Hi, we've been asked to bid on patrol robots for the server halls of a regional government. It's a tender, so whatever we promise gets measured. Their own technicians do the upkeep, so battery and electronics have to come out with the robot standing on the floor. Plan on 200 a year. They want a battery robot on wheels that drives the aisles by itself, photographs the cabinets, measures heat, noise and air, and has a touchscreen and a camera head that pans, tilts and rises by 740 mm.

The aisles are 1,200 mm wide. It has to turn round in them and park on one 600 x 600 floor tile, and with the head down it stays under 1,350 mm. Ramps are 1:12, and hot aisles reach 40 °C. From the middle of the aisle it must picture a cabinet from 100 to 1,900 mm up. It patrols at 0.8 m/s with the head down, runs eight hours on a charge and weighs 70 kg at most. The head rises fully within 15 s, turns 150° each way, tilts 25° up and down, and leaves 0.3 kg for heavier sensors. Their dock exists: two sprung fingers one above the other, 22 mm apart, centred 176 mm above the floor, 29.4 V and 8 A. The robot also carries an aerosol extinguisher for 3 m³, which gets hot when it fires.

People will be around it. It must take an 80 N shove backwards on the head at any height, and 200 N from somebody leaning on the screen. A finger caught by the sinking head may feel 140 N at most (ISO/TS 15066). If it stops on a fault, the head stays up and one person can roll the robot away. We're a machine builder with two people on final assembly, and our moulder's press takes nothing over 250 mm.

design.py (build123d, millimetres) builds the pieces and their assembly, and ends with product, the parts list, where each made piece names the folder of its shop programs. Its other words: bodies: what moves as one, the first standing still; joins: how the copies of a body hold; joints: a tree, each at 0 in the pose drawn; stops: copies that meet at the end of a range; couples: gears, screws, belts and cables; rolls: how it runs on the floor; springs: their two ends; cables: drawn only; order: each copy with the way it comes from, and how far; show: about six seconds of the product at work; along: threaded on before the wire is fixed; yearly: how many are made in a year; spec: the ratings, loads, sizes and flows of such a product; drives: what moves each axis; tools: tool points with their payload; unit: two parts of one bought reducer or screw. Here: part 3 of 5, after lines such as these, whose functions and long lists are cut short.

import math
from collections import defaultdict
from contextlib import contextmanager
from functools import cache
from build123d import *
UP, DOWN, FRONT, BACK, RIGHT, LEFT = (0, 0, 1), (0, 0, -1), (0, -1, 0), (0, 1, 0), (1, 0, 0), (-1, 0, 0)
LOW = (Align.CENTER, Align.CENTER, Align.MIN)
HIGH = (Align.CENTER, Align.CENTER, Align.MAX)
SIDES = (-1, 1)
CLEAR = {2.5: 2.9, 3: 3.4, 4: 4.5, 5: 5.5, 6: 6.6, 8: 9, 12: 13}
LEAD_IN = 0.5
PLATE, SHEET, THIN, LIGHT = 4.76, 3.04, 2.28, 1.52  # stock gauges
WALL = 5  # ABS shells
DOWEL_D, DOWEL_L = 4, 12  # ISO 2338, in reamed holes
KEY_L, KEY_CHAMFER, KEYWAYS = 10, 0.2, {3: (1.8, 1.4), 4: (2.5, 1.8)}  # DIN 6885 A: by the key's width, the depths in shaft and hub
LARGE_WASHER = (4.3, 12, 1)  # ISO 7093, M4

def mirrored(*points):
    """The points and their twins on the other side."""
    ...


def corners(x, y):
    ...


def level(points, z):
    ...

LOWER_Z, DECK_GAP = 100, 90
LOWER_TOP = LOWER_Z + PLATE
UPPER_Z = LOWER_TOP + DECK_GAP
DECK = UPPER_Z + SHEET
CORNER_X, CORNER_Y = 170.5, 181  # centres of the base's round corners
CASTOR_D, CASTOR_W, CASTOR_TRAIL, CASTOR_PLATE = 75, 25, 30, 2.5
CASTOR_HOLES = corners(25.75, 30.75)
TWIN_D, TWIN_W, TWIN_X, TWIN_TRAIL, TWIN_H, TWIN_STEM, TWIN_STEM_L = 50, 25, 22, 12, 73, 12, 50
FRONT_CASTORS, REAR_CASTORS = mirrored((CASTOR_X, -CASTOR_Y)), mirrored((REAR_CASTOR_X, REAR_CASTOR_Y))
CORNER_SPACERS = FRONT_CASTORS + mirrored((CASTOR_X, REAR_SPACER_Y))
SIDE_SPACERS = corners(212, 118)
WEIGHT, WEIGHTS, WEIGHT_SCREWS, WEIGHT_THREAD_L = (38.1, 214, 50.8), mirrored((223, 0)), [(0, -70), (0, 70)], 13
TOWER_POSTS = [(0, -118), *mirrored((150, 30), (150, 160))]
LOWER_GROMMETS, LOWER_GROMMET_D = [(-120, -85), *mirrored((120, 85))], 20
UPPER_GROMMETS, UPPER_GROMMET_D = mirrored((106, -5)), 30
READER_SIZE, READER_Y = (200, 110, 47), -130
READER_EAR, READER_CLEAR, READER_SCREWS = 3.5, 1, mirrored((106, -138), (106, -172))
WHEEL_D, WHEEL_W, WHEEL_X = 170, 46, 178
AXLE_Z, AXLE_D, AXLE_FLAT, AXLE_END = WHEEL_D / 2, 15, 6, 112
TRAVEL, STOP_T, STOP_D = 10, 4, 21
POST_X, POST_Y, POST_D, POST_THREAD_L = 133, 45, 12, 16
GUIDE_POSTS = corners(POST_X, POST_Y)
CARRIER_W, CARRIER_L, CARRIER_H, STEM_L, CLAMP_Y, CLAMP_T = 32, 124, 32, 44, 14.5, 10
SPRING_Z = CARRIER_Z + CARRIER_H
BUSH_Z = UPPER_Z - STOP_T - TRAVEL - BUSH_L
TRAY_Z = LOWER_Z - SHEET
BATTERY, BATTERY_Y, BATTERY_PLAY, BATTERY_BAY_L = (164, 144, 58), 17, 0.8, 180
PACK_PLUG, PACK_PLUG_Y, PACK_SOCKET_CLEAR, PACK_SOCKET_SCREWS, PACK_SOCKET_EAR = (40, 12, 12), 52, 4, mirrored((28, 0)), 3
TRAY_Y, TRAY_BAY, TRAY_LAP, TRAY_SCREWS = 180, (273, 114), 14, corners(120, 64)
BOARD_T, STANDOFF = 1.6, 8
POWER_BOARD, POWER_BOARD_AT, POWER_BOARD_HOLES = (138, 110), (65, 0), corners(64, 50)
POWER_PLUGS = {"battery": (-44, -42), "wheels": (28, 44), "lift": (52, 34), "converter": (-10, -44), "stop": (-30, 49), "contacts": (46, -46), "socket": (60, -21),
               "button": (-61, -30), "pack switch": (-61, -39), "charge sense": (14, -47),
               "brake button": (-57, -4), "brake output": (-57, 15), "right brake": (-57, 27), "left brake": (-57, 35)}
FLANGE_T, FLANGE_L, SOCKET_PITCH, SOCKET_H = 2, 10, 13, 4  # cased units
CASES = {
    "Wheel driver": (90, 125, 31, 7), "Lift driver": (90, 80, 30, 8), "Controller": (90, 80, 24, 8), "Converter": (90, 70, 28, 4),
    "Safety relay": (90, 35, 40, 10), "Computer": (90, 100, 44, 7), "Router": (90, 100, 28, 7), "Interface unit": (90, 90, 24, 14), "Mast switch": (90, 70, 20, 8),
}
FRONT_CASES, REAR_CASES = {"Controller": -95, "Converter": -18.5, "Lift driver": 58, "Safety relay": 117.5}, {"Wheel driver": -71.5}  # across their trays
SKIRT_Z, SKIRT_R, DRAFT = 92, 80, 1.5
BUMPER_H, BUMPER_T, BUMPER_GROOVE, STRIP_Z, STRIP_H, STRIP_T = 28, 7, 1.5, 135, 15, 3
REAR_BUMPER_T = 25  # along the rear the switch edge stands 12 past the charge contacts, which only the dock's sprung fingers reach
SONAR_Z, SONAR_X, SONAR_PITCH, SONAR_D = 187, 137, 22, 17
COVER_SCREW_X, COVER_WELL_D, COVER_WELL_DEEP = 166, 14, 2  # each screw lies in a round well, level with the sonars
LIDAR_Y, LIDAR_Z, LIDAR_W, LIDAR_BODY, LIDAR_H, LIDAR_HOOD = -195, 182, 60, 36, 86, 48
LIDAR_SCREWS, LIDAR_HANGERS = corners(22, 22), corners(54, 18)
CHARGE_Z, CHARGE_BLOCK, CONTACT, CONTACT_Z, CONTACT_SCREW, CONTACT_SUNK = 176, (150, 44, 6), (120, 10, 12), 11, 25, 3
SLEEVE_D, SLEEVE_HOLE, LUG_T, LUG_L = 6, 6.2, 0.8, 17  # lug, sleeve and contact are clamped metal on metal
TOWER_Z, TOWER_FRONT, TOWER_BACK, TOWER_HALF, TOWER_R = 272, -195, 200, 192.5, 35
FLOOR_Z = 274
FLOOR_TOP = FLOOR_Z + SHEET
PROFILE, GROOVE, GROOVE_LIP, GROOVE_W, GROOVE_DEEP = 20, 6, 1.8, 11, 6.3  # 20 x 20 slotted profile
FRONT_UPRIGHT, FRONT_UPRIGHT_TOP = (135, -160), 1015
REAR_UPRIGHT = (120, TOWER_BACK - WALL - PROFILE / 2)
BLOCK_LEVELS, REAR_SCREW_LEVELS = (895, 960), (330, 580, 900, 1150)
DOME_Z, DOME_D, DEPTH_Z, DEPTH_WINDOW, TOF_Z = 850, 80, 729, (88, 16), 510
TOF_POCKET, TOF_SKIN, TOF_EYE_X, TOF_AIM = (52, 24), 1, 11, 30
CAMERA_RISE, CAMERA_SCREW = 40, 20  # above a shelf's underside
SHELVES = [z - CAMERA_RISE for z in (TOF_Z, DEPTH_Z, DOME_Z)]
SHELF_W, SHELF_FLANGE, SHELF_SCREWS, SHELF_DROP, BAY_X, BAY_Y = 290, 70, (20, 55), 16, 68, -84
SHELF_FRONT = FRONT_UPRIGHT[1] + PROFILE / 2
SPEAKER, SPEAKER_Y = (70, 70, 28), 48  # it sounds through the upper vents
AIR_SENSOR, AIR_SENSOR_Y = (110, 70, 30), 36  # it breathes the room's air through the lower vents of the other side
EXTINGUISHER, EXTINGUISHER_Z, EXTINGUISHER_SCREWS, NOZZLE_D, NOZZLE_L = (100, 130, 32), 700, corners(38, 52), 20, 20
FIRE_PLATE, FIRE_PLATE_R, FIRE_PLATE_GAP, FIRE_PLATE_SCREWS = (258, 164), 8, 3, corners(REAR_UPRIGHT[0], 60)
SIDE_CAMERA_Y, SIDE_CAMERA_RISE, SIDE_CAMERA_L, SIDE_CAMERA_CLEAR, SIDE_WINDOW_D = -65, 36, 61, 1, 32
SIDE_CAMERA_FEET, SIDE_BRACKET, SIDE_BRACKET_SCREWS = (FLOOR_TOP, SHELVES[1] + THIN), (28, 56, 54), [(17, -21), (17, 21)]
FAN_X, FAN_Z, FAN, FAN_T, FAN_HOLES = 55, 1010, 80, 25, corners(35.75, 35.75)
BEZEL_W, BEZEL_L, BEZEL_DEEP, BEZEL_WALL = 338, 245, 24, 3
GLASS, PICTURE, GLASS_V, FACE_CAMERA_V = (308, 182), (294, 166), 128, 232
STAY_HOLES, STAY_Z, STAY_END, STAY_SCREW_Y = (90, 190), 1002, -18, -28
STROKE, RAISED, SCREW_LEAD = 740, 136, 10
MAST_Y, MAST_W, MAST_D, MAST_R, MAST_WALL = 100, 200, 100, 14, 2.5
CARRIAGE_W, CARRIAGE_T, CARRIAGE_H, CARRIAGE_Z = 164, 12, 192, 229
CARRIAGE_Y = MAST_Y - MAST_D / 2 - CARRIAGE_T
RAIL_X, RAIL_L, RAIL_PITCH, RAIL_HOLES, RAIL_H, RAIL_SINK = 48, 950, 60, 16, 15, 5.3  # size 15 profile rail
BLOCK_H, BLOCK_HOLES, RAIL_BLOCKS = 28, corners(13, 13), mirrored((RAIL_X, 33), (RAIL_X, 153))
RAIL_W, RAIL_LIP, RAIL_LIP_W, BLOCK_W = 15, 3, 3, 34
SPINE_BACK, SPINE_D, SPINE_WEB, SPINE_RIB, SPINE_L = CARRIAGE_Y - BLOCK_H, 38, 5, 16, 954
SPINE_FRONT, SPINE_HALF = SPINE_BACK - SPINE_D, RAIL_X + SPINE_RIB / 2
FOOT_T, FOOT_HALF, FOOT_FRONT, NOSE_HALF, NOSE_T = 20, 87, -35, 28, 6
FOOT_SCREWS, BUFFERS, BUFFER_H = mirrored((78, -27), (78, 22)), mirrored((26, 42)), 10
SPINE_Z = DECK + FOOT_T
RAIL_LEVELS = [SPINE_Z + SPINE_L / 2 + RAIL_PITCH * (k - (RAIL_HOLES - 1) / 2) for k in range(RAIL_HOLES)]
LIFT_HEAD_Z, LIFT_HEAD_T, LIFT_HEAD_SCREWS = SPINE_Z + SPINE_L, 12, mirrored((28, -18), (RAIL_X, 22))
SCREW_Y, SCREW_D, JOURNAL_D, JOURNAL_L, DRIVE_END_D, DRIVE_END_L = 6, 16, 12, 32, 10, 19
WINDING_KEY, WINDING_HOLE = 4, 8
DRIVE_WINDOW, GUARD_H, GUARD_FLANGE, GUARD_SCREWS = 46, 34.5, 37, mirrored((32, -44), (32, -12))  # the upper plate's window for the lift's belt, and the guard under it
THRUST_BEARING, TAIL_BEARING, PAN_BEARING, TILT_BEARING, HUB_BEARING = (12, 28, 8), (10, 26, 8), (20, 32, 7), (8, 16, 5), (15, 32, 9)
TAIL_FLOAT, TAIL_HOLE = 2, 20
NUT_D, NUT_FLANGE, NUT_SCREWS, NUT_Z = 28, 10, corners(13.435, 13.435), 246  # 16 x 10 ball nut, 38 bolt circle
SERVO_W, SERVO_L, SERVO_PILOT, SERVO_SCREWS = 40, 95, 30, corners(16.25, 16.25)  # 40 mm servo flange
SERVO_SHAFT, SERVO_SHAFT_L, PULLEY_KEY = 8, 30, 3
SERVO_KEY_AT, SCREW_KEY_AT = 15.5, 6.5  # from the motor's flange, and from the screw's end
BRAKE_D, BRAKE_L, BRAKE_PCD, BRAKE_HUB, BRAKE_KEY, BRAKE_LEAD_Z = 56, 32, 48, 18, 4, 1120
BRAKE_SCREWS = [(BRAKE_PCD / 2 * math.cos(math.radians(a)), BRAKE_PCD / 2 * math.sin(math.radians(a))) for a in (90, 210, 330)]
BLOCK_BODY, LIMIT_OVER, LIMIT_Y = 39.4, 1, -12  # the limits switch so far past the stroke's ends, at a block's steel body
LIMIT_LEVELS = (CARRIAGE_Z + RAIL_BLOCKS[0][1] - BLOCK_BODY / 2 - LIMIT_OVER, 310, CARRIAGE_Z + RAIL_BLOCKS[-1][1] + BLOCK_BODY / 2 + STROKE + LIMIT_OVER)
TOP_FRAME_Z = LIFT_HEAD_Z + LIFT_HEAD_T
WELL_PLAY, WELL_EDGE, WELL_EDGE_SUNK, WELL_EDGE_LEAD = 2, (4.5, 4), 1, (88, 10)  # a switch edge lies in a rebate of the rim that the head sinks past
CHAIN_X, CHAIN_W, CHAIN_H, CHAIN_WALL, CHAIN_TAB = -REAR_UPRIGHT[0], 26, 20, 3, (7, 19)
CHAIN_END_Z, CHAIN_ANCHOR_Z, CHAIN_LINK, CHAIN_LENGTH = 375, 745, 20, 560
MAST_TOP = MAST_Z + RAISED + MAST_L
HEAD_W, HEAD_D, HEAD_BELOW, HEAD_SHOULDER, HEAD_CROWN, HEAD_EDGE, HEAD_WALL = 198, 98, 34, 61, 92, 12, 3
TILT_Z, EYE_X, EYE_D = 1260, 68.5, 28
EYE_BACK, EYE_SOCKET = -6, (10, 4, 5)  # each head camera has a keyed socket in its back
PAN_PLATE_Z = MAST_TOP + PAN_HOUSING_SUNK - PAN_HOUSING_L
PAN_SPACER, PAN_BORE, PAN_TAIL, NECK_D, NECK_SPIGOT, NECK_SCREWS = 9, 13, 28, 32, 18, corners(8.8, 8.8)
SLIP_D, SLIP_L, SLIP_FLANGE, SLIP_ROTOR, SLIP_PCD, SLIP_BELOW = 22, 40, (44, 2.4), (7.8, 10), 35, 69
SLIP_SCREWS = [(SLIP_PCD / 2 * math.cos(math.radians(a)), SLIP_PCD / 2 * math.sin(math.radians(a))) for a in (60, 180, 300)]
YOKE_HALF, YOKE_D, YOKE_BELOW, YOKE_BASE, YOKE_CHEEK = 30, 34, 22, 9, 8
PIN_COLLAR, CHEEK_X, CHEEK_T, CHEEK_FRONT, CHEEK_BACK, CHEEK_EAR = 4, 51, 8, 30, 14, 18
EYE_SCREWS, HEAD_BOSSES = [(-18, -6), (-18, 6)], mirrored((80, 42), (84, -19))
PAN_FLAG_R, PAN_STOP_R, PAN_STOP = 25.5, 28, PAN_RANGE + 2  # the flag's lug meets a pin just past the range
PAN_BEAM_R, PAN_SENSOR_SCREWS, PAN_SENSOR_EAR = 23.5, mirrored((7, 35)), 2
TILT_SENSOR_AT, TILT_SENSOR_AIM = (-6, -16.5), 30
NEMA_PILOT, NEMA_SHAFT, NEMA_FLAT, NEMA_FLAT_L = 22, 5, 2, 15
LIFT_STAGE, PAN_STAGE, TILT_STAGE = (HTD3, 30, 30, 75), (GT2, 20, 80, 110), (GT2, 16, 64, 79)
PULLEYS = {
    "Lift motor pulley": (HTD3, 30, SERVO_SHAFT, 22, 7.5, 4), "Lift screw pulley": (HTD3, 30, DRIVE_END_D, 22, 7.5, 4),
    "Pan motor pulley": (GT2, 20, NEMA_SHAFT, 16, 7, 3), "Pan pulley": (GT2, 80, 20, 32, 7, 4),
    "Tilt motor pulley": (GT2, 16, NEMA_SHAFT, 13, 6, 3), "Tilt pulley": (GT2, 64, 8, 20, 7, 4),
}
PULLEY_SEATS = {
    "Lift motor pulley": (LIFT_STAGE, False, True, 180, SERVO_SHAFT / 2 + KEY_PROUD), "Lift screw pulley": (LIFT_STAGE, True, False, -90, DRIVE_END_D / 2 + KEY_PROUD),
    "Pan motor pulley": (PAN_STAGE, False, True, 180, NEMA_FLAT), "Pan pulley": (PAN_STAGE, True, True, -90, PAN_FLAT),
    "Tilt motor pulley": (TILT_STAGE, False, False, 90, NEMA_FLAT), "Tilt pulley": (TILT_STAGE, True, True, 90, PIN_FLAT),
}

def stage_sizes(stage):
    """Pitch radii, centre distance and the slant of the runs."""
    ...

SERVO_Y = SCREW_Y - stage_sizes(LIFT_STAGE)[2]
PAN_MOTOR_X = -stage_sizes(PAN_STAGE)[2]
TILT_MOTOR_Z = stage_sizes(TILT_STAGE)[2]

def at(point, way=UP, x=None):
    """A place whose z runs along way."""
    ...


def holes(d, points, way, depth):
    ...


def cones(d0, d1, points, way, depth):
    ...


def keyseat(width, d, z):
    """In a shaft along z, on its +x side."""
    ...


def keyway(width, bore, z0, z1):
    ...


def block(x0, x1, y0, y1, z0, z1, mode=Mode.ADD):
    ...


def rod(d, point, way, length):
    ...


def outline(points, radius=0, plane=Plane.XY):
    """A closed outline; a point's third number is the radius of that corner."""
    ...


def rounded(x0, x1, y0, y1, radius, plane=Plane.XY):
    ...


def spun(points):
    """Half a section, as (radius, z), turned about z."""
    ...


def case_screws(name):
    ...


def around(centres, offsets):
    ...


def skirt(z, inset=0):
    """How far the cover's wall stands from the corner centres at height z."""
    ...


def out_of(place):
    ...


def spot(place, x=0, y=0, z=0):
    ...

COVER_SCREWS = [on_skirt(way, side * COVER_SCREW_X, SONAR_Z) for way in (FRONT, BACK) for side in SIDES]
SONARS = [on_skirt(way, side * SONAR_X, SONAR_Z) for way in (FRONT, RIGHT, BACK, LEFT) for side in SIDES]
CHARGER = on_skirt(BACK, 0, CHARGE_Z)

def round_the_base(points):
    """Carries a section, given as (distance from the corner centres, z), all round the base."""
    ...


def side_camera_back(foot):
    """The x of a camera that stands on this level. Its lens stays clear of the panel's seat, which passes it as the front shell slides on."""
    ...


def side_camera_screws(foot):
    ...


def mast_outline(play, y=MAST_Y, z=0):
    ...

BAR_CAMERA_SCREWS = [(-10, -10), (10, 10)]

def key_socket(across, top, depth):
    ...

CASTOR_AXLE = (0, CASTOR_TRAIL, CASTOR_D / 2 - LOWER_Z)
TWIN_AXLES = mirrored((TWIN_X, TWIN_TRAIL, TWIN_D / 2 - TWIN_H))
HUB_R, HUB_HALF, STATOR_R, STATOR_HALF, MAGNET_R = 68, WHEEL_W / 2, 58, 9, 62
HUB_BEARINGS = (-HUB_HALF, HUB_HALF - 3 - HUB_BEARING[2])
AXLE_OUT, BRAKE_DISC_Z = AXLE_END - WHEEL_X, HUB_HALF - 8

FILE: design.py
def make_hub_cover():
    r = HUB_BEARING[1] / 2
    with BuildPart() as cover:
        spun([(r, -HUB_HALF), (MAGNET_R, -HUB_HALF), (MAGNET_R, 4 - HUB_HALF), (r + 8, 4 - HUB_HALF), (r + 5, HUB_BEARING[2] - HUB_HALF), (r, HUB_BEARING[2] - HUB_HALF)])
    return cover.part


def make_tyre():
    r = WHEEL_D / 2
    grooves = [p for z in (-8, 8) for p in ((r, z - 1.5), (r - 2.5, z - 1), (r - 2.5, z + 1), (r, z + 1.5))]
    with BuildPart() as tyre:
        spun([(HUB_R, -HUB_HALF), (r, -HUB_HALF, 7), *grooves, (r, HUB_HALF, 7), (HUB_R, HUB_HALF)])
    return tyre.part


# Bought drive parts


def make_rail():
    """Along y, seated on z = 0."""
    with BuildPart() as rail:
        extrude(rail_section(0), RAIL_L / 2, both=True)
        spots = [(0, z - SPINE_Z - SPINE_L / 2, RAIL_H) for z in RAIL_LEVELS]
        holes(CLEAR[4], spots, DOWN, RAIL_H)
        holes(7.5, spots, DOWN, RAIL_SINK)
    return rail.part


def rail_section(play):
    side = RAIL_W / 2 + play
    half = [(side, -play), (side, 6.7), (side - 2, 8.7), (side - 2, 10.2), (side, 12), (side, RAIL_H + play)]
    return outline(half + [(-x, z) for x, z in half[::-1]], plane=Plane.XZ)


def make_rail_block():
    with BuildPart() as slider:
        block(-BLOCK_W / 2, BLOCK_W / 2, -BLOCK_BODY / 2, BLOCK_BODY / 2, 4.3, BLOCK_H)
        block(-16.5, 16.5, -30.7, 30.7, 4.3, BLOCK_H - 1.2)  # end caps with wipers
        extrude(rail_section(0.1), 31, both=True, mode=Mode.SUBTRACT)
        holes(4, level(BLOCK_HOLES, BLOCK_H), DOWN, 5)
    return slider.part


SCREW_END, BRAKE_KEY_Z = -JOURNAL_L - DRIVE_END_L, SPINE_L - BRAKE_HUB / 2


def make_ball_screw():
    """Its ends come machined: keyed for pulley and brake, and with a socket for the winding key."""
    end, hub, shoulder = SCREW_END, SPINE_L - BRAKE_HUB - TAIL_FLOAT, SPINE_L + TAIL_FLOAT
    top, tail = shoulder + TAIL_BEARING[2], TAIL_BEARING[0] / 2
    with BuildPart() as screw:
        spun([(0, end), (DRIVE_END_D / 2 - LEAD_IN, end), (DRIVE_END_D / 2, end + LEAD_IN), (DRIVE_END_D / 2, -JOURNAL_L), (JOURNAL_D / 2, -JOURNAL_L), (JOURNAL_D / 2, 0), (SCREW_D / 2, 0),
              (SCREW_D / 2, hub), (JOURNAL_D / 2, hub), (JOURNAL_D / 2, shoulder), (tail, shoulder), (tail, top), (4.8, top), (4.8, top + 1.1), (tail, top + 1.1), (tail, top + 3), (0, top + 3)])
        keyseat(PULLEY_KEY, DRIVE_END_D, end + SCREW_KEY_AT)
        keyseat(BRAKE_KEY, JOURNAL_D, BRAKE_KEY_Z)
        holes(4, [(0, 0, end)], UP, 8)
        key_socket(WINDING_KEY, top + 3, 5)
    return screw.part


def make_lift_brake():
    """It hangs from z = 0: flange, room for the disc, armature and magnet."""
    r = BRAKE_D / 2
    with BuildPart() as brake:
        spun([(12, 0), (r, 0), (r, -BRAKE_L, 1), (12, -BRAKE_L), (12, -8.2), (21, -8.2), (21, -3), (12, -3)])
        holes(CLEAR[3], level(BRAKE_SCREWS, 0), DOWN, BRAKE_L)
    return brake.part


def make_brake_rotor():
    """Its hub slides on its key, between the screw's shoulder and the top bearing."""
    with BuildPart() as rotor:
        spun([(JOURNAL_D / 2, 0), (7.5, 0), (7.5, -1), (10, -1), (10, -3.1), (20.5, -3.1), (20.5, -8.1), (10, -8.1), (10, -BRAKE_HUB), (JOURNAL_D / 2, -BRAKE_HUB)])
        keyway(BRAKE_KEY, JOURNAL_D, -BRAKE_HUB, 0)
    return rotor.part


def make_ball_nut():
    with BuildPart() as nut:
        Cylinder(24, NUT_FLANGE, align=HIGH)
        Box(48, 40, NUT_FLANGE, align=HIGH, mode=Mode.INTERSECT)
        Cylinder(NUT_D / 2, 47, align=LOW)
        holes(SCREW_D + 0.4, [(0, 0, 47)], DOWN, 47 + NUT_FLANGE)
        holes(CLEAR[5], level(NUT_SCREWS + mirrored((19, 0)), 0), DOWN, NUT_FLANGE)
    return nut.part


def motor_case(side, length, pitch, thread, depth, pilot, shaft):
    """The flange lies on z = 0, the shaft points up, and the plug stands at +y."""
    with BuildPart() as case:
        Box(side, side, length, align=HIGH)
        chamfer(case.edges().filter_by(Axis.Z), 0.07 * side)
        Cylinder(pilot / 2, 2, align=LOW)
        block(-8, 8, side / 2, side / 2 + 5, 1 - length, 9 - length)
        holes(shaft + 0.1, [(0, 0, 2)], DOWN, length - 2)
        holes(thread, level(corners(pitch / 2, pitch / 2), 0), DOWN, depth)
    return case.part


def make_servo():
    return motor_case(SERVO_W, SERVO_L, 2 * SERVO_SCREWS[-1][0], 4, 8, SERVO_PILOT, SERVO_SHAFT)


def make_stepper(size, depth):
    return motor_case(*size[:4], depth, NEMA_PILOT, NEMA_SHAFT)


def motor_shaft(d, inside, out):
    spun([(0, 4.1 - inside), (d / 2, 4.1 - inside), (d / 2, out - LEAD_IN), (d / 2 - LEAD_IN, out), (0, out)])


def make_servo_shaft():
    with BuildPart() as shaft:
        motor_shaft(SERVO_SHAFT, SERVO_L, SERVO_SHAFT_L)
        keyseat(PULLEY_KEY, SERVO_SHAFT, SERVO_KEY_AT)
        holes(4, [(0, 0, SERVO_SHAFT_L)], DOWN, 8)
    return shaft.part


def make_stepper_shaft(size):
    with BuildPart() as shaft:
        motor_shaft(NEMA_SHAFT, size[1], size[4])
        block(NEMA_FLAT, NEMA_SHAFT, -NEMA_SHAFT, NEMA_SHAFT, size[4] - NEMA_FLAT_L, size[4], Mode.SUBTRACT)
    return shaft.part


def belt_level(name):
    """From a pulley's hub end to the middle of its belt."""
    (_, width, *_), _, _, _, hub, _ = PULLEYS[name]
    return hub + 1 + (width + 1) / 2


def pulley_length(name):
    return belt_level(name) + PULLEYS[name][0][1] / 2 + 1.5


def make_pulley(name):
    """The hub's end lies on z = 0, the set screw points along x, and a groove meets the belt's first tooth."""
    (pitch, width, line, _, depth, tooth), teeth, bore, hub_d, hub, screw = PULLEYS[name]
    stage, driven, hub_up, toward, _ = PULLEY_SEATS[name]
    r1, r2, apart, a = stage_sizes(stage)
    groove = math.degrees(math.pi / 2 - a + ((apart * math.cos(a) - pitch / 2) / r2 if driven else pitch / 2 / r1)) - toward
    r = teeth * pitch / math.tau - line
    with BuildPart() as pulley:
        with BuildSketch(Plane.XY.offset(hub + 1)):
            Circle(r)
            with PolarLocations(r, teeth, -groove if hub_up else groove):
                Rectangle(2 * depth + 0.2, tooth + 0.25, mode=Mode.SUBTRACT)
        extrude(amount=width + 1)
        for z in (hub, hub + width + 2):
            rod(2 * r + 3.4, (0, 0, z), UP, 1)
        rod(hub_d, (0, 0, 0), UP, hub)
        holes(bore, [(0, 0, 0)], UP, pulley_length(name))
        holes(screw, [(0, 0, hub / 2)], RIGHT, hub_d)
        if stage is LIFT_STAGE:
            keyway(PULLEY_KEY, bore, 0, pulley_length(name))
    return pulley.part


def along_belt(stage, s, h):
    """The point s along the loop, clockwise from the top of the motor's pulley, and h outside the pitch line."""
    r1, r2, apart, a = stage_sizes(stage)
    run, wrap = apart * math.cos(a), r2 * (math.pi - 2 * a)
    if s < run:
        return (r1 + h) * math.sin(a) + s * math.cos(a), (r1 + h) * math.cos(a) - s * math.sin(a)
    if s < run + wrap:
        turn = math.pi / 2 - a - (s - run) / r2
        return apart + (r2 + h) * math.cos(turn), (r2 + h) * math.sin(turn)
    if s < 2 * run + wrap:
        s -= run + wrap
        return apart + (r2 + h) * math.sin(a) - s * math.cos(a), -(r2 + h) * math.cos(a) - s * math.sin(a)
    turn = a - math.pi / 2 - (s - 2 * run - wrap) / r1
    return (r1 + h) * math.cos(turn), (r1 + h) * math.sin(turn)


def make_belt(stage):
    """The motor's pulley turns about z, the driven one lies along x."""
    (pitch, width, line, back, depth, tooth), _, _, teeth = stage
    r1, r2, apart, a = stage_sizes(stage)
    flank = [(-tooth / 2, -line + 0.03), (-tooth / 3, -line - depth), (tooth / 3, -line - depth), (tooth / 2, -line + 0.03)]
    top1, top2 = ((r1 + back) * math.sin(a), (r1 + back) * math.cos(a)), (apart + (r2 + back) * math.sin(a), (r2 + back) * math.cos(a))
    with BuildPart() as belt:
        with BuildSketch():
            with BuildLine():
                Line(top1, top2)
                ThreePointArc(top2, (apart + r2 + back, 0), (top2[0], -top2[1]))
                Line((top2[0], -top2[1]), (top1[0], -top1[1]))
                ThreePointArc((top1[0], -top1[1]), (-r1 - back, 0), top1)
            make_face()
            Polygon(*[along_belt(stage, (k + 0.5) * pitch + u, h) for k in range(teeth) for u, h in flank][::-1], align=None, mode=Mode.SUBTRACT)
        extrude(amount=width / 2, both=True)
    return belt.part


def make_chain_end():
    """End bracket and first link of the drag chain: the tab lies on y = 0, and the chain hangs down from it."""
    half = CHAIN_W / 2
    with BuildPart() as end:
        block(-half, half, 0, CHAIN_H, -CHAIN_LINK, 0)
        block(CHAIN_WALL - half, half - CHAIN_WALL, CHAIN_WALL, CHAIN_H - CHAIN_WALL, -CHAIN_LINK, 0, Mode.SUBTRACT)
        block(-half, half, 0, CHAIN_WALL, 0, CHAIN_TAB[1] + 7)
        holes(CLEAR[4], [(0, 0, z) for z in CHAIN_TAB], BACK, CHAIN_WALL)
    return end.part


# Bought electrics and sensors


def case_sockets(name):
    """The tops of a cased unit's sockets."""
    length, width, height, count = CASES[name]
    row = int((width - 2) / SOCKET_PITCH)
    rows = [min(row, count - k) for k in range(0, count, row)]
    return [(SOCKET_PITCH * (k - (n - 1) / 2), length / 2 - 12 - 18 * line, height + SOCKET_H) for line, n in enumerate(rows) for k in range(n)]


def make_case(name):
    length, width, height, _ = CASES[name]
    with BuildPart() as case:
        Box(width, length, height, align=LOW)
        chamfer(case.edges().group_by(Axis.Z)[-1], 1.5)
        Box(width, length + 2 * FLANGE_L, FLANGE_T, align=LOW)
        holes(CLEAR[3], level(case_screws(name), 0), UP, FLANGE_T)
        with Locations(*case_sockets(name)):
            Box(SOCKET_PITCH - 2, 10, SOCKET_H + 2, align=HIGH)
        if name in ("Wheel driver", "Lift driver", "Converter", "Computer"):
            with Locations((0, -15, height)), GridLocations(7, 0, int(width / 7) - 1, 1):
                Box(4, length - 36, 10, align=HIGH, mode=Mode.SUBTRACT)  # cooling fins
        if name == "Computer":
            holes(46, [(0, -15, height)], DOWN, 10)  # its fan
            rod(22, (0, -15, height - 10), UP, 9)
    return case.part


def make_battery():
    with BuildPart() as battery:
        Box(*BATTERY, align=LOW)
        fillet(battery.edges(), 4)
        with Locations((0, PACK_PLUG_Y - BATTERY_Y, BATTERY[2])):
            Box(*PACK_PLUG, align=LOW)
        chamfer(battery.edges().group_by(Axis.Z)[-1], 1)
    return battery.part


PACK_SOCKET = (PACK_PLUG[0] + 6, PACK_PLUG[1] + 6, UPPER_Z - LOWER_Z - BATTERY[2] - PACK_SOCKET_CLEAR)


def make_battery_socket():
    """It hangs from z = 0, and touches only the plug of the pack. Its mouth is a funnel, and its contacts float."""
    (length, width, height), (x, y, z) = PACK_SOCKET, PACK_PLUG
    with BuildPart() as socket:
        Box(length, width, height, align=HIGH)
        block(-x / 2 - 0.5, x / 2 + 0.5, -y / 2 - 0.5, y / 2 + 0.5, -height, z - PACK_SOCKET_CLEAR - height, Mode.SUBTRACT)
        chamfer(socket.faces().sort_by(Axis.Z)[0].inner_wires()[0].edges(), 1.5)
        Box(2 * PACK_SOCKET_SCREWS[-1][0] + 10, width, PACK_SOCKET_EAR, align=HIGH)
        holes(CLEAR[3], level(PACK_SOCKET_SCREWS, 0), DOWN, PACK_SOCKET_EAR)
    return socket.part


def make_slip_ring():
    """Its flange lies on z = 0."""
    with BuildPart() as stator:
        Cylinder(SLIP_D / 2, SLIP_L, align=HIGH)
        Cylinder(SLIP_FLANGE[0] / 2, SLIP_FLANGE[1], align=LOW)
        holes(CLEAR[3], level(SLIP_SCREWS, 0), UP, SLIP_FLANGE[1])
        holes(SLIP_ROTOR[0] + 0.2, [(0, 0, SLIP_FLANGE[1])], DOWN, SLIP_L - 5)
    return stator.part


def make_slip_ring_rotor():
    r, top = SLIP_ROTOR[0] / 2, SLIP_FLANGE[1] + SLIP_ROTOR[1]
    with BuildPart() as rotor:
        spun([(0, top), (r - LEAD_IN, top), (r, top - LEAD_IN), (r, SLIP_FLANGE[1] + 5.1 - SLIP_L), (0, SLIP_FLANGE[1] + 5.1 - SLIP_L)])
    return rotor.part


def make_reader():
    """It hangs by its ears, clear of the tips of the tray's screws."""
    length, width, height = READER_SIZE
    screws = [(x, y - READER_Y) for x, y in READER_SCREWS]
    (ear, near), (_, far) = screws[1], screws[-1]
    with BuildPart() as reader:
        extrude(rounded(-length / 2, length / 2, -width / 2, width / 2, 6), -height)
        extrude(rounded(-ear - 6, ear + 6, far - 6, near + 6, 4), -READER_EAR)
        block(-length / 2, length / 2, -width / 2, width / 2, -READER_CLEAR, 0, Mode.SUBTRACT)
        holes(CLEAR[4], level(screws, 0), DOWN, READER_EAR)
    return reader.part


def make_air_sensor():
    """Its rim is bonded to the shell at z = 0, and shuts its mouth off from the tower's air."""
    length, width, _ = AIR_SENSOR
    with BuildPart() as sensor:
        Box(*AIR_SENSOR, align=HIGH)
        fillet(sensor.edges().filter_by(Axis.Z), 6)
        extrude(rounded(8 - length / 2, length / 2 - 8, 10 - width / 2, width / 2 - 10, 4), -6, mode=Mode.SUBTRACT)
    return sensor.part


def make_extinguisher():
    """It lies on its plate at z = 0."""
    with BuildPart() as unit:
        Box(*EXTINGUISHER, align=HIGH)
        fillet(unit.edges().filter_by(Axis.Z), 8)
        rod(NOZZLE_D, (0, 0, 0), UP, NOZZLE_L)
        cones(NOZZLE_D - 4, 6, [(0, 0, NOZZLE_L)], DOWN, NOZZLE_L)
        holes(4, level(EXTINGUISHER_SCREWS, 0), DOWN, 8)
    return unit.part


def make_speaker():
    """Its rim is bonded to the shell at z = 0."""
    with BuildPart() as speaker:
        Box(*SPEAKER, align=HIGH)
        fillet(speaker.edges().filter_by(Axis.Z), 8)
        cones(56, 22, [(0, 0, 0)], DOWN, 10)
    return speaker.part


def make_lidar():
    with BuildPart() as lidar:
        extrude(rounded(-LIDAR_W / 2, LIDAR_W / 2, -LIDAR_W / 2, LIDAR_W / 2, 8), LIDAR_BODY)
        holes(3, level(LIDAR_SCREWS, 0), UP, 6)
    return lidar.part


def make_lidar_hood():
    r, top = LIDAR_HOOD / 2, LIDAR_H - LIDAR_BODY
    with BuildPart() as hood:
        spun([(0, 0), (r - 2, 0), (r, top - 6), (r + 1, top - 6), (r + 1, top, 2), (0, top)])
    return hood.part


SONAR_BOX = (44, 24, 13)


def make_sonar():
    """Its flat face is bonded inside the cover, at z = 0."""
    with BuildPart() as sonar:
        Box(*SONAR_BOX, align=HIGH)
        for side in SIDES:
            rod(SONAR_D, (side * SONAR_PITCH / 2, 0, 0), UP, WALL + 0.5)
        cones(SONAR_D - 5, 4, mirrored((SONAR_PITCH / 2, 0, WALL + 0.5)), DOWN, 2.5)
    return sonar.part


def make_bumper():
    top, middle, face, rear = SKIRT_Z + BUMPER_H, SKIRT_Z + BUMPER_H / 2, SKIRT_R + BUMPER_T, CORNER_Y + SKIRT_R + REAR_BUMPER_T
    groove = [(face, middle - BUMPER_GROOVE), (face - BUMPER_GROOVE, middle), (face, middle + BUMPER_GROOVE)]
    with BuildPart() as bumper:
        extrude(outline([(CORNER_Y + SKIRT_R + 1, SKIRT_Z), (rear, SKIRT_Z, 10), (rear, top, 10), (CORNER_Y + SKIRT_R + 1, top)], plane=Plane.YZ), CORNER_X - 5, both=True)
        add(round_the_base([(skirt(SKIRT_Z), SKIRT_Z), (face, SKIRT_Z, 5), *groove, (face, top, 5), (skirt(top), top)]))
    return bumper.part


def make_well_edge():
    """A ring on the rebate's floor, at z = 0, with a flat tail that covers its lead's hole."""
    (wide, high), (x, y) = WELL_EDGE, WELL_EDGE_LEAD
    with BuildPart() as edge:
        extrude(mast_outline(WELL_PLAY + wide), high)
        extrude(mast_outline(WELL_PLAY), high, mode=Mode.SUBTRACT)
        fillet(edge.edges().group_by(Axis.Z)[-1], 1.5)
        extrude(rounded(x - 3, x + 3, y - 4, MAST_Y - MAST_D / 2 - WELL_PLAY - 1, 1, Plane.XY.offset(WELL_EDGE_SUNK)), 1.2)
    return edge.part


def make_light_strip():
    top = STRIP_Z + STRIP_H
    with BuildPart() as strip:
        add(round_the_base([(skirt(STRIP_Z), STRIP_Z), (skirt(STRIP_Z) + STRIP_T, STRIP_Z, 2), (skirt(top) + STRIP_T, top, 2), (skirt(top), top)]))
    return strip.part


# The three cameras of the pill panel stand on z = 0, a shelf's flange, and look along z.
CAMERA_REACH = SHELF_FRONT - TOWER_FRONT


def make_dome_camera():
    r = DOME_D / 2
    with BuildPart() as camera:
        spun([(0, 0), (r, 0), (r, CAMERA_REACH + 3), (r - 11, CAMERA_REACH + 16, 4), (23, CAMERA_REACH + 18), (23, CAMERA_REACH + 15), (0, CAMERA_REACH + 15)])
        holes(3, mirrored((CAMERA_SCREW, 0, 0)), UP, 8)
    return camera.part


def make_dome_lens():
    with BuildPart() as lens:
        spun([(0, 0), (21, 0), (21, 16, 13), (7, 16), (6, 14.5), (0, 14.5)])
    return lens.part


def make_depth_camera():
    with BuildPart() as camera:
        extrude(rounded(-46, 46, -13, 13, 10), CAMERA_REACH - WALL - 0.5)
        with BuildSketch():
            SlotOverall(DEPTH_WINDOW[0] - 1, DEPTH_WINDOW[1] - 1)
        extrude(amount=CAMERA_REACH - 1)
        holes(8, [(x, 0, CAMERA_REACH - 1) for x in (-27, -9, 9, 27)], DOWN, 1.5)
        holes(3, mirrored((CAMERA_SCREW, 0, 0)), UP, 8)
    return camera.part


def make_tof_camera():
    """Its black nose lies flat, 0.3 behind the panel's skin; lamp and lens look down, each from a well of its own."""
    aim, face = math.radians(TOF_AIM), CAMERA_REACH - TOF_SKIN - 0.3
    inward = Vector(0, math.sin(aim), -math.cos(aim))
    with BuildPart() as camera:
        extrude(rounded(-28, 28, -16, 16, 4), CAMERA_REACH - WALL - 0.5)
        with BuildSketch():
            SlotOverall(TOF_POCKET[0] - 1, TOF_POCKET[1] - 1)
        extrude(amount=face)
        cones(19, 9, [Vector(side * TOF_EYE_X, 0, face) - inward * 6 for side in SIDES], inward, 11)
        holes(3, mirrored((CAMERA_SCREW, 0, 0)), UP, 8)
    return camera.part


TOUCH_BOSSES = mirrored(*[(FRONT_UPRIGHT[0], v) for v in STAY_HOLES])


def make_touchscreen():
    w, h = GLASS[0] / 2, GLASS[1] / 2
    with BuildPart() as screen:
        extrude(rounded(-w, w, GLASS_V - h, GLASS_V + h, 4.5), -BEZEL_WALL)
        extrude(rounded(-w - 6, w + 6, GLASS_V - h - 6, GLASS_V + h + 5, 8, Plane.XY.offset(-BEZEL_WALL)), -9)
        block(-100, 100, 60, 180, -22, -12)
        for x, y in TOUCH_BOSSES:
            rod(14, (x, y, -BEZEL_DEEP), UP, 12)
        holes(4, level(TOUCH_BOSSES, -BEZEL_DEEP), UP, 9)
        block(-PICTURE[0] / 2, PICTURE[0] / 2, GLASS_V - PICTURE[1] / 2, GLASS_V + PICTURE[1] / 2, -2, 0, Mode.SUBTRACT)
    return screen.part


def slab(x, y, z):
    with BuildPart() as part:
        Box(x, y, z, align=HIGH)
    return part.part


def make_face_camera():
    with BuildPart() as camera:
        Box(40, 13, 7, align=HIGH)
        rod(10.5, (0, 0, 0), UP, BEZEL_WALL + 0.5)
        holes(6, [(0, 0, BEZEL_WALL + 0.5)], DOWN, 1)
    return camera.part


def make_fan_frame():
    with BuildPart() as frame:
        for z in (0, FAN_T - 4):
            extrude(rounded(-FAN / 2, FAN / 2, -FAN / 2, FAN / 2, 4, Plane.XY.offset(z)), 4)
        rod(FAN - 0.6, (0, 0, 0), UP, FAN_T)
        with Locations(*level(FAN_HOLES, 0)):
            Cylinder(4, FAN_T, align=LOW)  # ribbed corners, which bear the screws
        with PolarLocations(FAN / 2 + 3, 4, 45):
            Box(12, 2, FAN_T, align=LOW)
        holes(76.4, [(0, 0, 0)], UP, FAN_T)
        with PolarLocations(0, 2, angular_range=180):
            Box(78, 4, 3, align=LOW)
        rod(35, (0, 0, 0), UP, 3)
        rod(3, (0, 0, 0), UP, 4)
        holes(4.3, level(FAN_HOLES, 0), UP, FAN_T)
    return frame.part


def make_fan_rotor():
    with BuildPart() as rotor:
        rod(35, (0, 0, 4), UP, FAN_T - 5)
        with Locations((0, 0, 14)), PolarLocations(26, 7):
            Box(20, 20, 1.2, rotation=(45, 0, 0))
    return rotor.part


PANEL_DEVICE_DEEP = 40


def make_panel_device(collar, socket=0):
    """The collar seats on the panel's front at z = 0."""
    with BuildPart() as device:
        spun([(0, -PANEL_DEVICE_DEEP), (10, -PANEL_DEVICE_DEEP), (10, -16), (11, -16), (11, 0), (14.7, 0), (14.7, collar - 1), (13.7, collar), (0, collar)])
        if socket:
            holes(socket, [(0, 0, collar)], DOWN, 12)
    return device.part


def make_key_switch():
    collar = 10
    with BuildPart() as switch:
        add(make_panel_device(collar))
        block(-1, 1, -4.5, 4.5, -8, collar, Mode.SUBTRACT)
    return switch.part


STOP_DEEP, STOP_BLOCK = 47, (20, 38, 30)  # 22 mm stop button with two contact blocks


def make_stop_button():
    """The collar seats on the panel's front at z = 0."""
    with BuildPart() as button:
        spun([(0, -20), (9.5, -20), (9.5, -13), (11, -13), (11, 0), (14.7, 0), (14.7, 10), (13.7, 11), (0, 11)])
    return button.part


def make_stop_contacts():
    with BuildPart() as contacts:
        Box(*STOP_BLOCK, align=LOW)
        holes(19, [(0, 0, STOP_BLOCK[2])], DOWN, 3)
    return contacts.part


def make_stop_head():
    with BuildPart() as head:
        spun([(0, 0), (8, 0), (8, 9), (20, 12), (20, 28, 8), (0, 28)])
    return head.part


def make_limit_sensor():
    """Screwed to the spine's side at z = 0; its nose looks at the rail blocks, and its slots set where it switches."""
    with BuildPart() as sensor:
        extrude(outline([(-9, 0), (17, 0), (17, 10.5), (45, 10.5), (45, 15), (9, 15), (9, 6), (-9, 6)], plane=Plane.XZ), 6, both=True)
        with BuildSketch():
            with Locations(*mirrored((4, 0))):
                SlotOverall(CLEAR[3] + 4, CLEAR[3], rotation=90)
        extrude(amount=6, mode=Mode.SUBTRACT)
    return sensor.part


def make_home_sensor():
    with BuildPart() as sensor:
        block(-4, 13, -4, 4, 0, 4)
        holes(CLEAR[3], [(0, 0, 0)], UP, 4)
        holes(2, [(9, 0, 4)], DOWN, 1)
    return sensor.part


def make_pan_sensor():
    """A fork under the pan plate, about the pan's axis; the flag passes through its slot."""
    flag, (x, y), throat = SHEET - PAN_SPACER, PAN_SENSOR_SCREWS[-1], PAN_STOP_R + DOWEL_D / 2 + 1
    with BuildPart() as sensor:
        block(-3.5, 3.5, PAN_BEAM_R - 2.5, y + 4, flag - THIN - 5.5, 0)
        block(-3.5, 3.5, 0, throat, flag - THIN - 1.5, flag + 1.5, Mode.SUBTRACT)
        extrude(rounded(-x - 4, x + 4, y - 4, y + 4, 2), -PAN_SENSOR_EAR)
        holes(CLEAR[3], level(PAN_SENSOR_SCREWS, 0), DOWN, PAN_SENSOR_EAR)
    return sensor.part


def make_camera_window(hole):
    with BuildPart() as window:
        Cylinder(hole / 2 - 0.05, 2, align=LOW)
    return window.part


def make_industrial_camera():
    with BuildPart() as camera:
        extrude(rounded(-14.5, 14.5, -14.5, 14.5, 2), 29)
        spun([(0, 29), (14, 29), (14, 36), (15, 36), (15, SIDE_CAMERA_L), (11.5, SIDE_CAMERA_L), (10, 58), (0, 58)])  # C-mount lens
        holes(3, level(BAR_CAMERA_SCREWS, 0), UP, 6)
    return camera.part


EYE_SIDE = EYE_X - CHEEK_X - CHEEK_T

def make_eye_camera():
    """On its optical axis, looking along -y, with threads in both sides."""
    with BuildPart() as camera:
        block(-EYE_SIDE, EYE_SIDE, -CHEEK_FRONT - 2, EYE_BACK, -EYE_SIDE, EYE_SIDE)
        with Locations((0, EYE_BACK + EYE_SOCKET[1] / 2, 0)):
            Box(*EYE_SOCKET)
        rod(EYE_D - 1, (0, -CHEEK_FRONT - 2, 0), FRONT, HEAD_D / 2 - CHEEK_FRONT - 2.5)
        cones(EYE_D - 7, 9, [(0, 0.5 - HEAD_D / 2, 0)], BACK, 3)
        for side in SIDES:
            holes(3, [(side * EYE_SIDE, y, z) for y, z in EYE_SCREWS], (-side, 0, 0), 5)
    return camera.part


# The pieces in their places, in the order in which they go together.
# Set screws, and the screws of wheels, lift and head, go in with medium threadlocker; ABS is bonded with solvent cement.

PLACES, BODIES, JOINS, ORDER, SCREWS = defaultdict(list), defaultdict(list), [], [], {}
STEPS = [ORDER]
SCREW_KINDS = {"Cap screw": "ISO4762", "Button screw": "ISO7380", "Sunk screw": "ISO10642", "Set screw": "ISO4026"}


def put(piece, *places, on="frame"):
    """Gives the names of the new copies."""
    first = len(PLACES[piece]) + 1
    PLACES[piece] += [p if isinstance(p, Location) else Location(tuple(p)) for p in places]
    names = [f"{piece}-{k}" for k in range(first, len(PLACES[piece]) + 1)]
    BODIES[on] += names
    return names


def step(names, way=UP, travel=60, **more):
    moves = {"from": [round(v, 5) for v in Vector(way)], "travel": travel} if STEPS[-1] and not more.keys() & {"in_place", "path"} else {}
    STEPS[-1].append({"put": names, **moves, **more})


def fit(piece, *places, way=UP, travel=60, on="frame", to=None, by=None, **more):
    names = put(piece, *places, on=on)
    step(names, way, travel, **more)
    JOINS.extend([name, to, by] for name in names if to)
    return names[0]


def screw(kind, d, length, points, out, on="frame", travel=None, **more):
    """Screws whose heads bear at the points and face out."""
    name = f"{kind} M{d}x{length}"
    SCREWS[name] = f"{SCREW_KINDS[kind]} M{d}x{length}"
    fit(name, *[at(p, out) for p in points], way=out, travel=travel or length + 3, on=on, **more)


@contextmanager
def aside(name, way=UP, travel=60, **more):
    """What is built on the bench, and then put in as one."""
    STEPS.append([])
    yield
    ORDER.append({"group": name, "steps": STEPS.pop()})
    step(["@" + name], way, travel, **more)


def bearing(name, place, turning, still, way, bonded_to=None):
    """The rings slip into their seats, between shoulders; one that has a shoulder on one side only gets retaining compound."""
    inner, outer = put(f"{name} inner ring", place, on=turning), put(f"{name} outer ring", place, on=still)
    step(inner + outer, way, 40)
    if bonded_to:
        JOINS.append([inner[0], bonded_to, "glue"])


def pulley(name, place, on, shaft_way):
    """Puts a pulley on its stage's place, with its set screw on the key or flat."""
    *_, hub_d, hub, thread = PULLEYS[name]
    stage, driven, hub_up, toward, reach = PULLEY_SEATS[name]
    hub_end = place * Pos(stage_sizes(stage)[2] * driven, 0, 0) * Rot(0, 0, toward) * Rot(180 * hub_up, 0, 0) * Pos(0, 0, -belt_level(name))
    fit(name, hub_end, way=shaft_way, travel=40, on=on)
    length = min(math.floor(hub_d / 2 - reach), 6)
    screw("Set screw", thread, length, [spot(hub_end, reach + length, 0, hub / 2)], tuple(Plane(hub_end).x_dir), on)


def washered(length, points, out, on="frame", kind="Cap screw", **more):
    """M4 screws on large washers."""
    fit("Large washer", *[at(p, out) for p in points], way=out, travel=10, on=on, **more)
    screw(kind, 4, length, [Vector(p) + Vector(out) * LARGE_WASHER[2] for p in points], out, on, **more)


def dowels(points, out, to, on="frame", proud=DOWEL_L / 2):
    """Pressed in at the points, they stand so far out."""
    return fit("Dowel", *[at(p, out) * Pos(0, 0, proud - DOWEL_L) for p in points], way=out, travel=15, on=on, to=to, by="press")


def key(piece, width, d, shaft, z, on):
    """Into the keyseat of the shaft at this place."""
    place = shaft * at((d / 2 - KEYWAYS[width][0], 0, z), RIGHT, UP)
    fit(piece, place, way=out_of(place), travel=10, on=on)


def belt(name, place, on):
    # With the motor slid right in, the endless belt goes round the driven pulley and slack over the flange of the motor's; the motor is then drawn back
    # and its screws tightened. The order calls that wound
    fit(name, place, on=on, in_place="wound")


CASTOR_WHEELS = []


def castor_wheel(piece, place, fork):
    """Each wheel is a body of its own, hinged on its fork."""
    body = f"castor wheel {len(CASTOR_WHEELS) + 1}"
    name = put(piece, place, on=body)[0]
    CASTOR_WHEELS.append((body, name, fork, spot(place)))
    return name


SOCKETS = {}


def cased(name, place, on="frame", length=6):
    fit(name, place, way=out_of(place), on=on)
    screw("Cap screw", 3, length, [spot(place, x, y, FLANGE_T) for x, y in case_screws(name)], out_of(place), on)
    SOCKETS[name] = [spot(place, *p) for p in case_sockets(name)]


def circuit_board(name, place, mounts, plugs, on="frame"):
    fit("Standoff", *[place * Pos(x, y, 0) for x, y in mounts], way=out_of(place), travel=10, on=on)
    fit(name, place * Pos(0, 0, STANDOFF), way=out_of(place), on=on)
    screw("Cap screw", 3, 6, [spot(place, x, y, STANDOFF + BOARD_T) for x, y in mounts], out_of(place), on)
    SOCKETS[name] = {plug: spot(place, x, y, STANDOFF + BOARD_T + 8) for plug, (x, y) in plugs.items()}


def slot_nuts(x, y, out, levels):
    """Each is pushed down the groove to its height, where its sprung ball holds it. Its long end points down, or up if the next nut lies close below."""
    downward = [all(not 0 < z - other < 20 for other in levels) for z in levels]
    places = [at(Vector(x, y, z) + Vector(out) * (PROFILE / 2 - GROOVE_LIP), out, (out[1] if down else -out[1], 0, 0)) for z, down in zip(levels, downward)]
    fit("Slot nut", *places, travel=TOP_FRAME_Z - min(levels) + 15)


def industrial_camera(place, on="frame"):
    """It looks along x, and is screwed on through the sheet behind it."""
    fit("Industrial camera", place, way=RIGHT, on=on)
    screw("Cap screw", 3, 6, [spot(place, x, y, -THIN) for x, y in BAR_CAMERA_SCREWS], LEFT, on)


def side_camera(foot, length):
    place = at((side_camera_back(foot), SIDE_CAMERA_Y, foot + SIDE_CAMERA_RISE), RIGHT)
    with aside(f"side camera {SIDE_CAMERA_FEET.index(foot) + 1}", RIGHT, 80):
        fit("Camera bracket", (side_camera_back(foot), SIDE_CAMERA_Y, foot))
        industrial_camera(place)
    screw("Cap screw", 3, length, level(side_camera_screws(foot), foot + THIN), UP)


# Chassis
fit("Lower plate", (0, 0, LOWER_Z))
fit("Spacer", *level(CORNER_SPACERS + SIDE_SPACERS, LOWER_TOP))
screw("Sunk screw", 5, 16, level(CORNER_SPACERS, LOWER_Z), DOWN)
screw("Cap screw", 5, 16, level(SIDE_SPACERS, LOWER_Z), DOWN)
for k, (x, y) in enumerate(FRONT_CASTORS, 1):
    top, fork = Pos(x, y, LOWER_Z), f"castor fork {k}"
    step(put("Castor plate", top) + put("Castor fork", top, on=fork) + [castor_wheel("Castor wheel", top * at(CASTOR_AXLE, RIGHT), fork)], DOWN)
screw("Cap screw", 6, 16, level(around(FRONT_CASTORS, CASTOR_HOLES), LOWER_Z - CASTOR_PLATE), DOWN, travel=LOWER_Z + 10)
fit("Castor nut", *level(around(FRONT_CASTORS, CASTOR_HOLES), LOWER_TOP), travel=15)
for k, (x, y) in enumerate(REAR_CASTORS, len(FRONT_CASTORS) + 1):
    top, fork = Pos(x, y, TWIN_H), f"castor fork {k}"
    with aside(f"castor {k}", DOWN, 30):
        wheels = [castor_wheel("Rear castor wheel", top * at(axle, (side, 0, 0)), fork) for side, axle in zip(SIDES, TWIN_AXLES)]
        step(put("Rear castor stem", top) + put("Rear castor fork", top, on=fork) + wheels)
        fit("Castor riser", top)
fit("Rear castor nut", *level(REAR_CASTORS, LOWER_TOP), travel=25)
fit("Counterweight", *level(WEIGHTS, LOWER_TOP))
screw("Cap screw", 6, 16, level(around(WEIGHTS, WEIGHT_SCREWS), LOWER_Z), DOWN)
fit("Small grommet", *level(LOWER_GROMMETS, LOWER_TOP), to="Lower plate-1", by="snap", travel=15)
fit("Stop ring", *level(GUIDE_POSTS, LOWER_TOP), to="Lower plate-1", by="glue")
WHEELS = (("right", -1), ("left", 1))  # as the robot sees them
for k, (name, side) in enumerate(WHEELS, 1):
    carrier, wheel, hub = f"{name} carrier", f"{name} wheel", at((side * WHEEL_X, 0, AXLE_Z), (side, 0, 0), (0, side, 0))
    posts = [(side * POST_X, s * POST_Y) for s in SIDES]
    with aside(wheel, UP, 150):
        fit("Wheel carrier", (side * POST_X, 0, AXLE_Z), on=carrier)
        fit("Post bush", *level(posts, BUSH_Z), on=carrier, to=f"Wheel carrier-{k}", by="glue", travel=30)
        rings = [hub * Pos(0, 0, z) for z in HUB_BEARINGS]
        step(put("Hub axle", hub, on=carrier) + put("Hub stator", hub, on=carrier) + put("Hub sensor board", hub * Pos(0, 0, -STATOR_HALF - BOARD_T), on=carrier)
             + put("Hub bearing inner ring", *rings, on=carrier) + put("Hub bearing outer ring", *rings, on=wheel) + put("Hub shell", hub, on=wheel) + put("Hub cover", hub, on=wheel)
             + put("Hub brake", hub, on=carrier) + put("Hub brake disc", hub * Pos(0, 0, BRAKE_DISC_Z), on=wheel)
             + put("Hub magnets", hub * Pos(0, 0, -STATOR_HALF), on=wheel) + put("Tyre", hub, on=wheel), (side, 0, 0), 50)
        fit("Axle cap", (side * POST_X, 0, AXLE_Z - AXLE_FLAT - CLAMP_T), way=DOWN, on=carrier, to=f"Hub axle-{k}", by="clamp")
        screw("Cap screw", 6, 25, [(side * POST_X, s * CLAMP_Y, AXLE_Z - AXLE_FLAT - CLAMP_T) for s in SIDES], DOWN, carrier)
    fit("Guide post", *level(posts, LOWER_TOP), travel=100)
    screw("Cap screw", 6, 16, level(posts, LOWER_Z), DOWN)
    fit("Wheel spring", *level(posts, SPRING_Z), travel=70)
# The electrics go in on the bench and are plugged up while the deck is open; the leads for the tower wait in the upper plate's grommets.
with aside("front tray", DOWN, 48):
    fit("Front tray", (0, -TRAY_Y, TRAY_Z))
    for name, x in FRONT_CASES.items():
        cased(name, Pos(x, -TRAY_Y, LOWER_Z), length=5)
with aside("rear tray", DOWN, 48):
    fit("Rear tray", (0, TRAY_Y, TRAY_Z))
    for name, x in REAR_CASES.items():
        cased(name, Pos(x, TRAY_Y, LOWER_Z) * Rot(0, 0, 180), length=5)
    circuit_board("Power board", Pos(0, TRAY_Y, LOWER_Z) * Pos(*POWER_BOARD_AT, 0), POWER_BOARD_HOLES, POWER_PLUGS)
screw("Button screw", 4, 8, level(around([(0, -TRAY_Y), (0, TRAY_Y)], TRAY_SCREWS), TRAY_Z), DOWN)
with aside("upper deck", UP, 60):
    fit("Upper plate", (0, 0, UPPER_Z))
    fit("Stop ring", *level(GUIDE_POSTS, UPPER_Z - STOP_T), way=DOWN, to="Upper plate-1", by="glue")
    fit("Clinch nut M6", *[at(p, DOWN) for p in level(FOOT_SCREWS, UPPER_Z)], way=DOWN, to="Upper plate-1", by="press")
    fit("Large grommet", *level(UPPER_GROMMETS, DECK), to="Upper plate-1", by="snap", travel=15)
    fit("Tower post", *level(TOWER_POSTS, DECK))
    screw("Cap screw", 8, 16, level(TOWER_POSTS, UPPER_Z), DOWN)
    fit("Belt guard", (0, 0, UPPER_Z), way=DOWN)
    screw("Cap screw", 3, 4, level(GUARD_SCREWS, UPPER_Z - LIGHT), DOWN)
    fit("Battery socket", (0, PACK_PLUG_Y, UPPER_Z), way=DOWN)
    screw("Cap screw", 3, 6, level(around([(0, PACK_PLUG_Y)], PACK_SOCKET_SCREWS), UPPER_Z - PACK_SOCKET_EAR), DOWN)
    with aside("lidar", DOWN, 100):
        fit("Lidar bracket", (0, LIDAR_Y, LIDAR_Z))
        step(put("Lidar", (0, LIDAR_Y, LIDAR_Z)) + put("Lidar hood", (0, LIDAR_Y, LIDAR_Z + LIDAR_BODY)))
        screw("Cap screw", 3, 6, level(around([(0, LIDAR_Y)], LIDAR_SCREWS), LIDAR_Z - THIN), DOWN)
    screw("Cap screw", 3, 6, level(around([(0, LIDAR_Y)], LIDAR_HANGERS), UPPER_Z - THIN), DOWN, travel=25)
screw("Cap screw", 5, 16, level(CORNER_SPACERS + SIDE_SPACERS, DECK), UP)
screw("Cap screw", 6, 16, level(GUIDE_POSTS, DECK), UP)

# Base cover
with aside("base cover", UP, 200):
    cover = fit("Base cover", (0, 0, 0))
    fit("Bumper", (0, 0, 0), travel=200, to=cover, by="glue")
    fit("Light strip", (0, 0, 0), travel=150, to=cover, by="glue")
    for place in SONARS:
        fit("Sonar", place * Pos(0, 0, -WALL), way=-Vector(out_of(place)), travel=20, to=cover, by="glue")
    fit("Charge block", CHARGER, way=out_of(CHARGER))
    fit("Charge contact", *[CHARGER * Pos(0, s * CONTACT_Z, CHARGE_BLOCK[2] - CONTACT_SUNK) for s in SIDES], way=out_of(CHARGER))
    inward = tuple(-Vector(out_of(CHARGER)))
    fit("Contact sleeve", *[CHARGER * Pos(x, y, -WALL) for x, y in corners(CONTACT_SCREW, CONTACT_Z)], way=inward, travel=25)
    LUGS = [at(spot(CHARGER, -s * CONTACT_SCREW, s * CONTACT_Z, -WALL), inward, (s, 0, 0)) for s in SIDES]
    fit("Lug", *LUGS, way=inward, travel=10)
    fit("Washer", *[at(spot(CHARGER, s * CONTACT_SCREW, s * CONTACT_Z, -WALL), inward) for s in SIDES], way=inward, travel=10)
    screw("Cap screw", 4, 14, [spot(CHARGER, x, y, -WALL - LUG_T) for x, y in corners(CONTACT_SCREW, CONTACT_Z)], inward)
for place in COVER_SCREWS:
    screw("Button screw", 3, 8, [spot(place, z=-COVER_WELL_DEEP)], out_of(place))

# Tower frame
with aside("tower frame", UP, 60):
    fit("Tower floor", (0, 0, FLOOR_Z))
    fit("Front upright", *level(mirrored(FRONT_UPRIGHT), FLOOR_TOP))
    fit("Rear upright", *level(mirrored(REAR_UPRIGHT), FLOOR_TOP))
    screw("Button screw", 5, 16, level(mirrored(FRONT_UPRIGHT, REAR_UPRIGHT), FLOOR_Z), DOWN)
screw("Cap screw", 8, 16, level(TOWER_POSTS, FLOOR_TOP), UP)
side_camera(SIDE_CAMERA_FEET[0], 5)
for x, y in mirrored(FRONT_UPRIGHT):
    slot_nuts(x, y, BACK, [z + rise for z in SHELVES for rise in SHELF_SCREWS] + [STAY_Z])
for x, y in mirrored(REAR_UPRIGHT):
    slot_nuts(x, y, BACK, sorted({*REAR_SCREW_LEVELS, *[EXTINGUISHER_Z + z for _, z in FIRE_PLATE_SCREWS]}))
slot_nuts(CHAIN_X, REAR_UPRIGHT[1], FRONT, [CHAIN_ANCHOR_Z + z for z in CHAIN_TAB])

# Lift, mast and head
CARRIAGE = at((0, CARRIAGE_Y + CARRIAGE_T, CARRIAGE_Z + RAISED), FRONT)
NUT = Pos(0, SCREW_Y, NUT_Z + RAISED)
SERVO = at((0, SERVO_Y, DECK + NOSE_T), DOWN)
LIFT_BELT = at((0, SERVO_Y, SPINE_Z - JOURNAL_L - pulley_length("Lift screw pulley") + belt_level("Lift screw pulley")), UP, BACK)
SCREW, SERVO_ROTOR, BRAKE = Pos(0, SCREW_Y, SPINE_Z), SERVO * Rot(0, 0, 90), Pos(0, SCREW_Y, LIFT_HEAD_Z)
BAR = Pos(0, MAST_Y, MAST_TOP)
PAN_MOTOR = at((PAN_MOTOR_X, MAST_Y, PAN_PLATE_Z), DOWN)
PAN_BELT = Pos(PAN_MOTOR_X, MAST_Y, PAN_PLATE_Z - PAN_SPACER - THIN - belt_level("Pan pulley"))
PAN_SENSOR = Pos(0, MAST_Y, PAN_PLATE_Z - SHEET)
SLIP_RING = BAR * Pos(0, 0, -SLIP_BELOW)
HEAD = Pos(0, MAST_Y, TILT_Z)
TILT_MOTOR = HEAD * at((YOKE_HALF - YOKE_CHEEK, 0, TILT_MOTOR_Z), RIGHT, DOWN)
TILT_BELT = HEAD * at((CHEEK_X - belt_level("Tilt pulley"), 0, TILT_MOTOR_Z), RIGHT, DOWN)
TILT_SENSOR = HEAD * at((-YOKE_HALF - STANDOFF, *TILT_SENSOR_AT), LEFT, FRONT) * Rot(0, 0, TILT_SENSOR_AIM)
LIMITS = [at((SPINE_HALF, LIMIT_Y, z), RIGHT) for z in LIMIT_LEVELS]
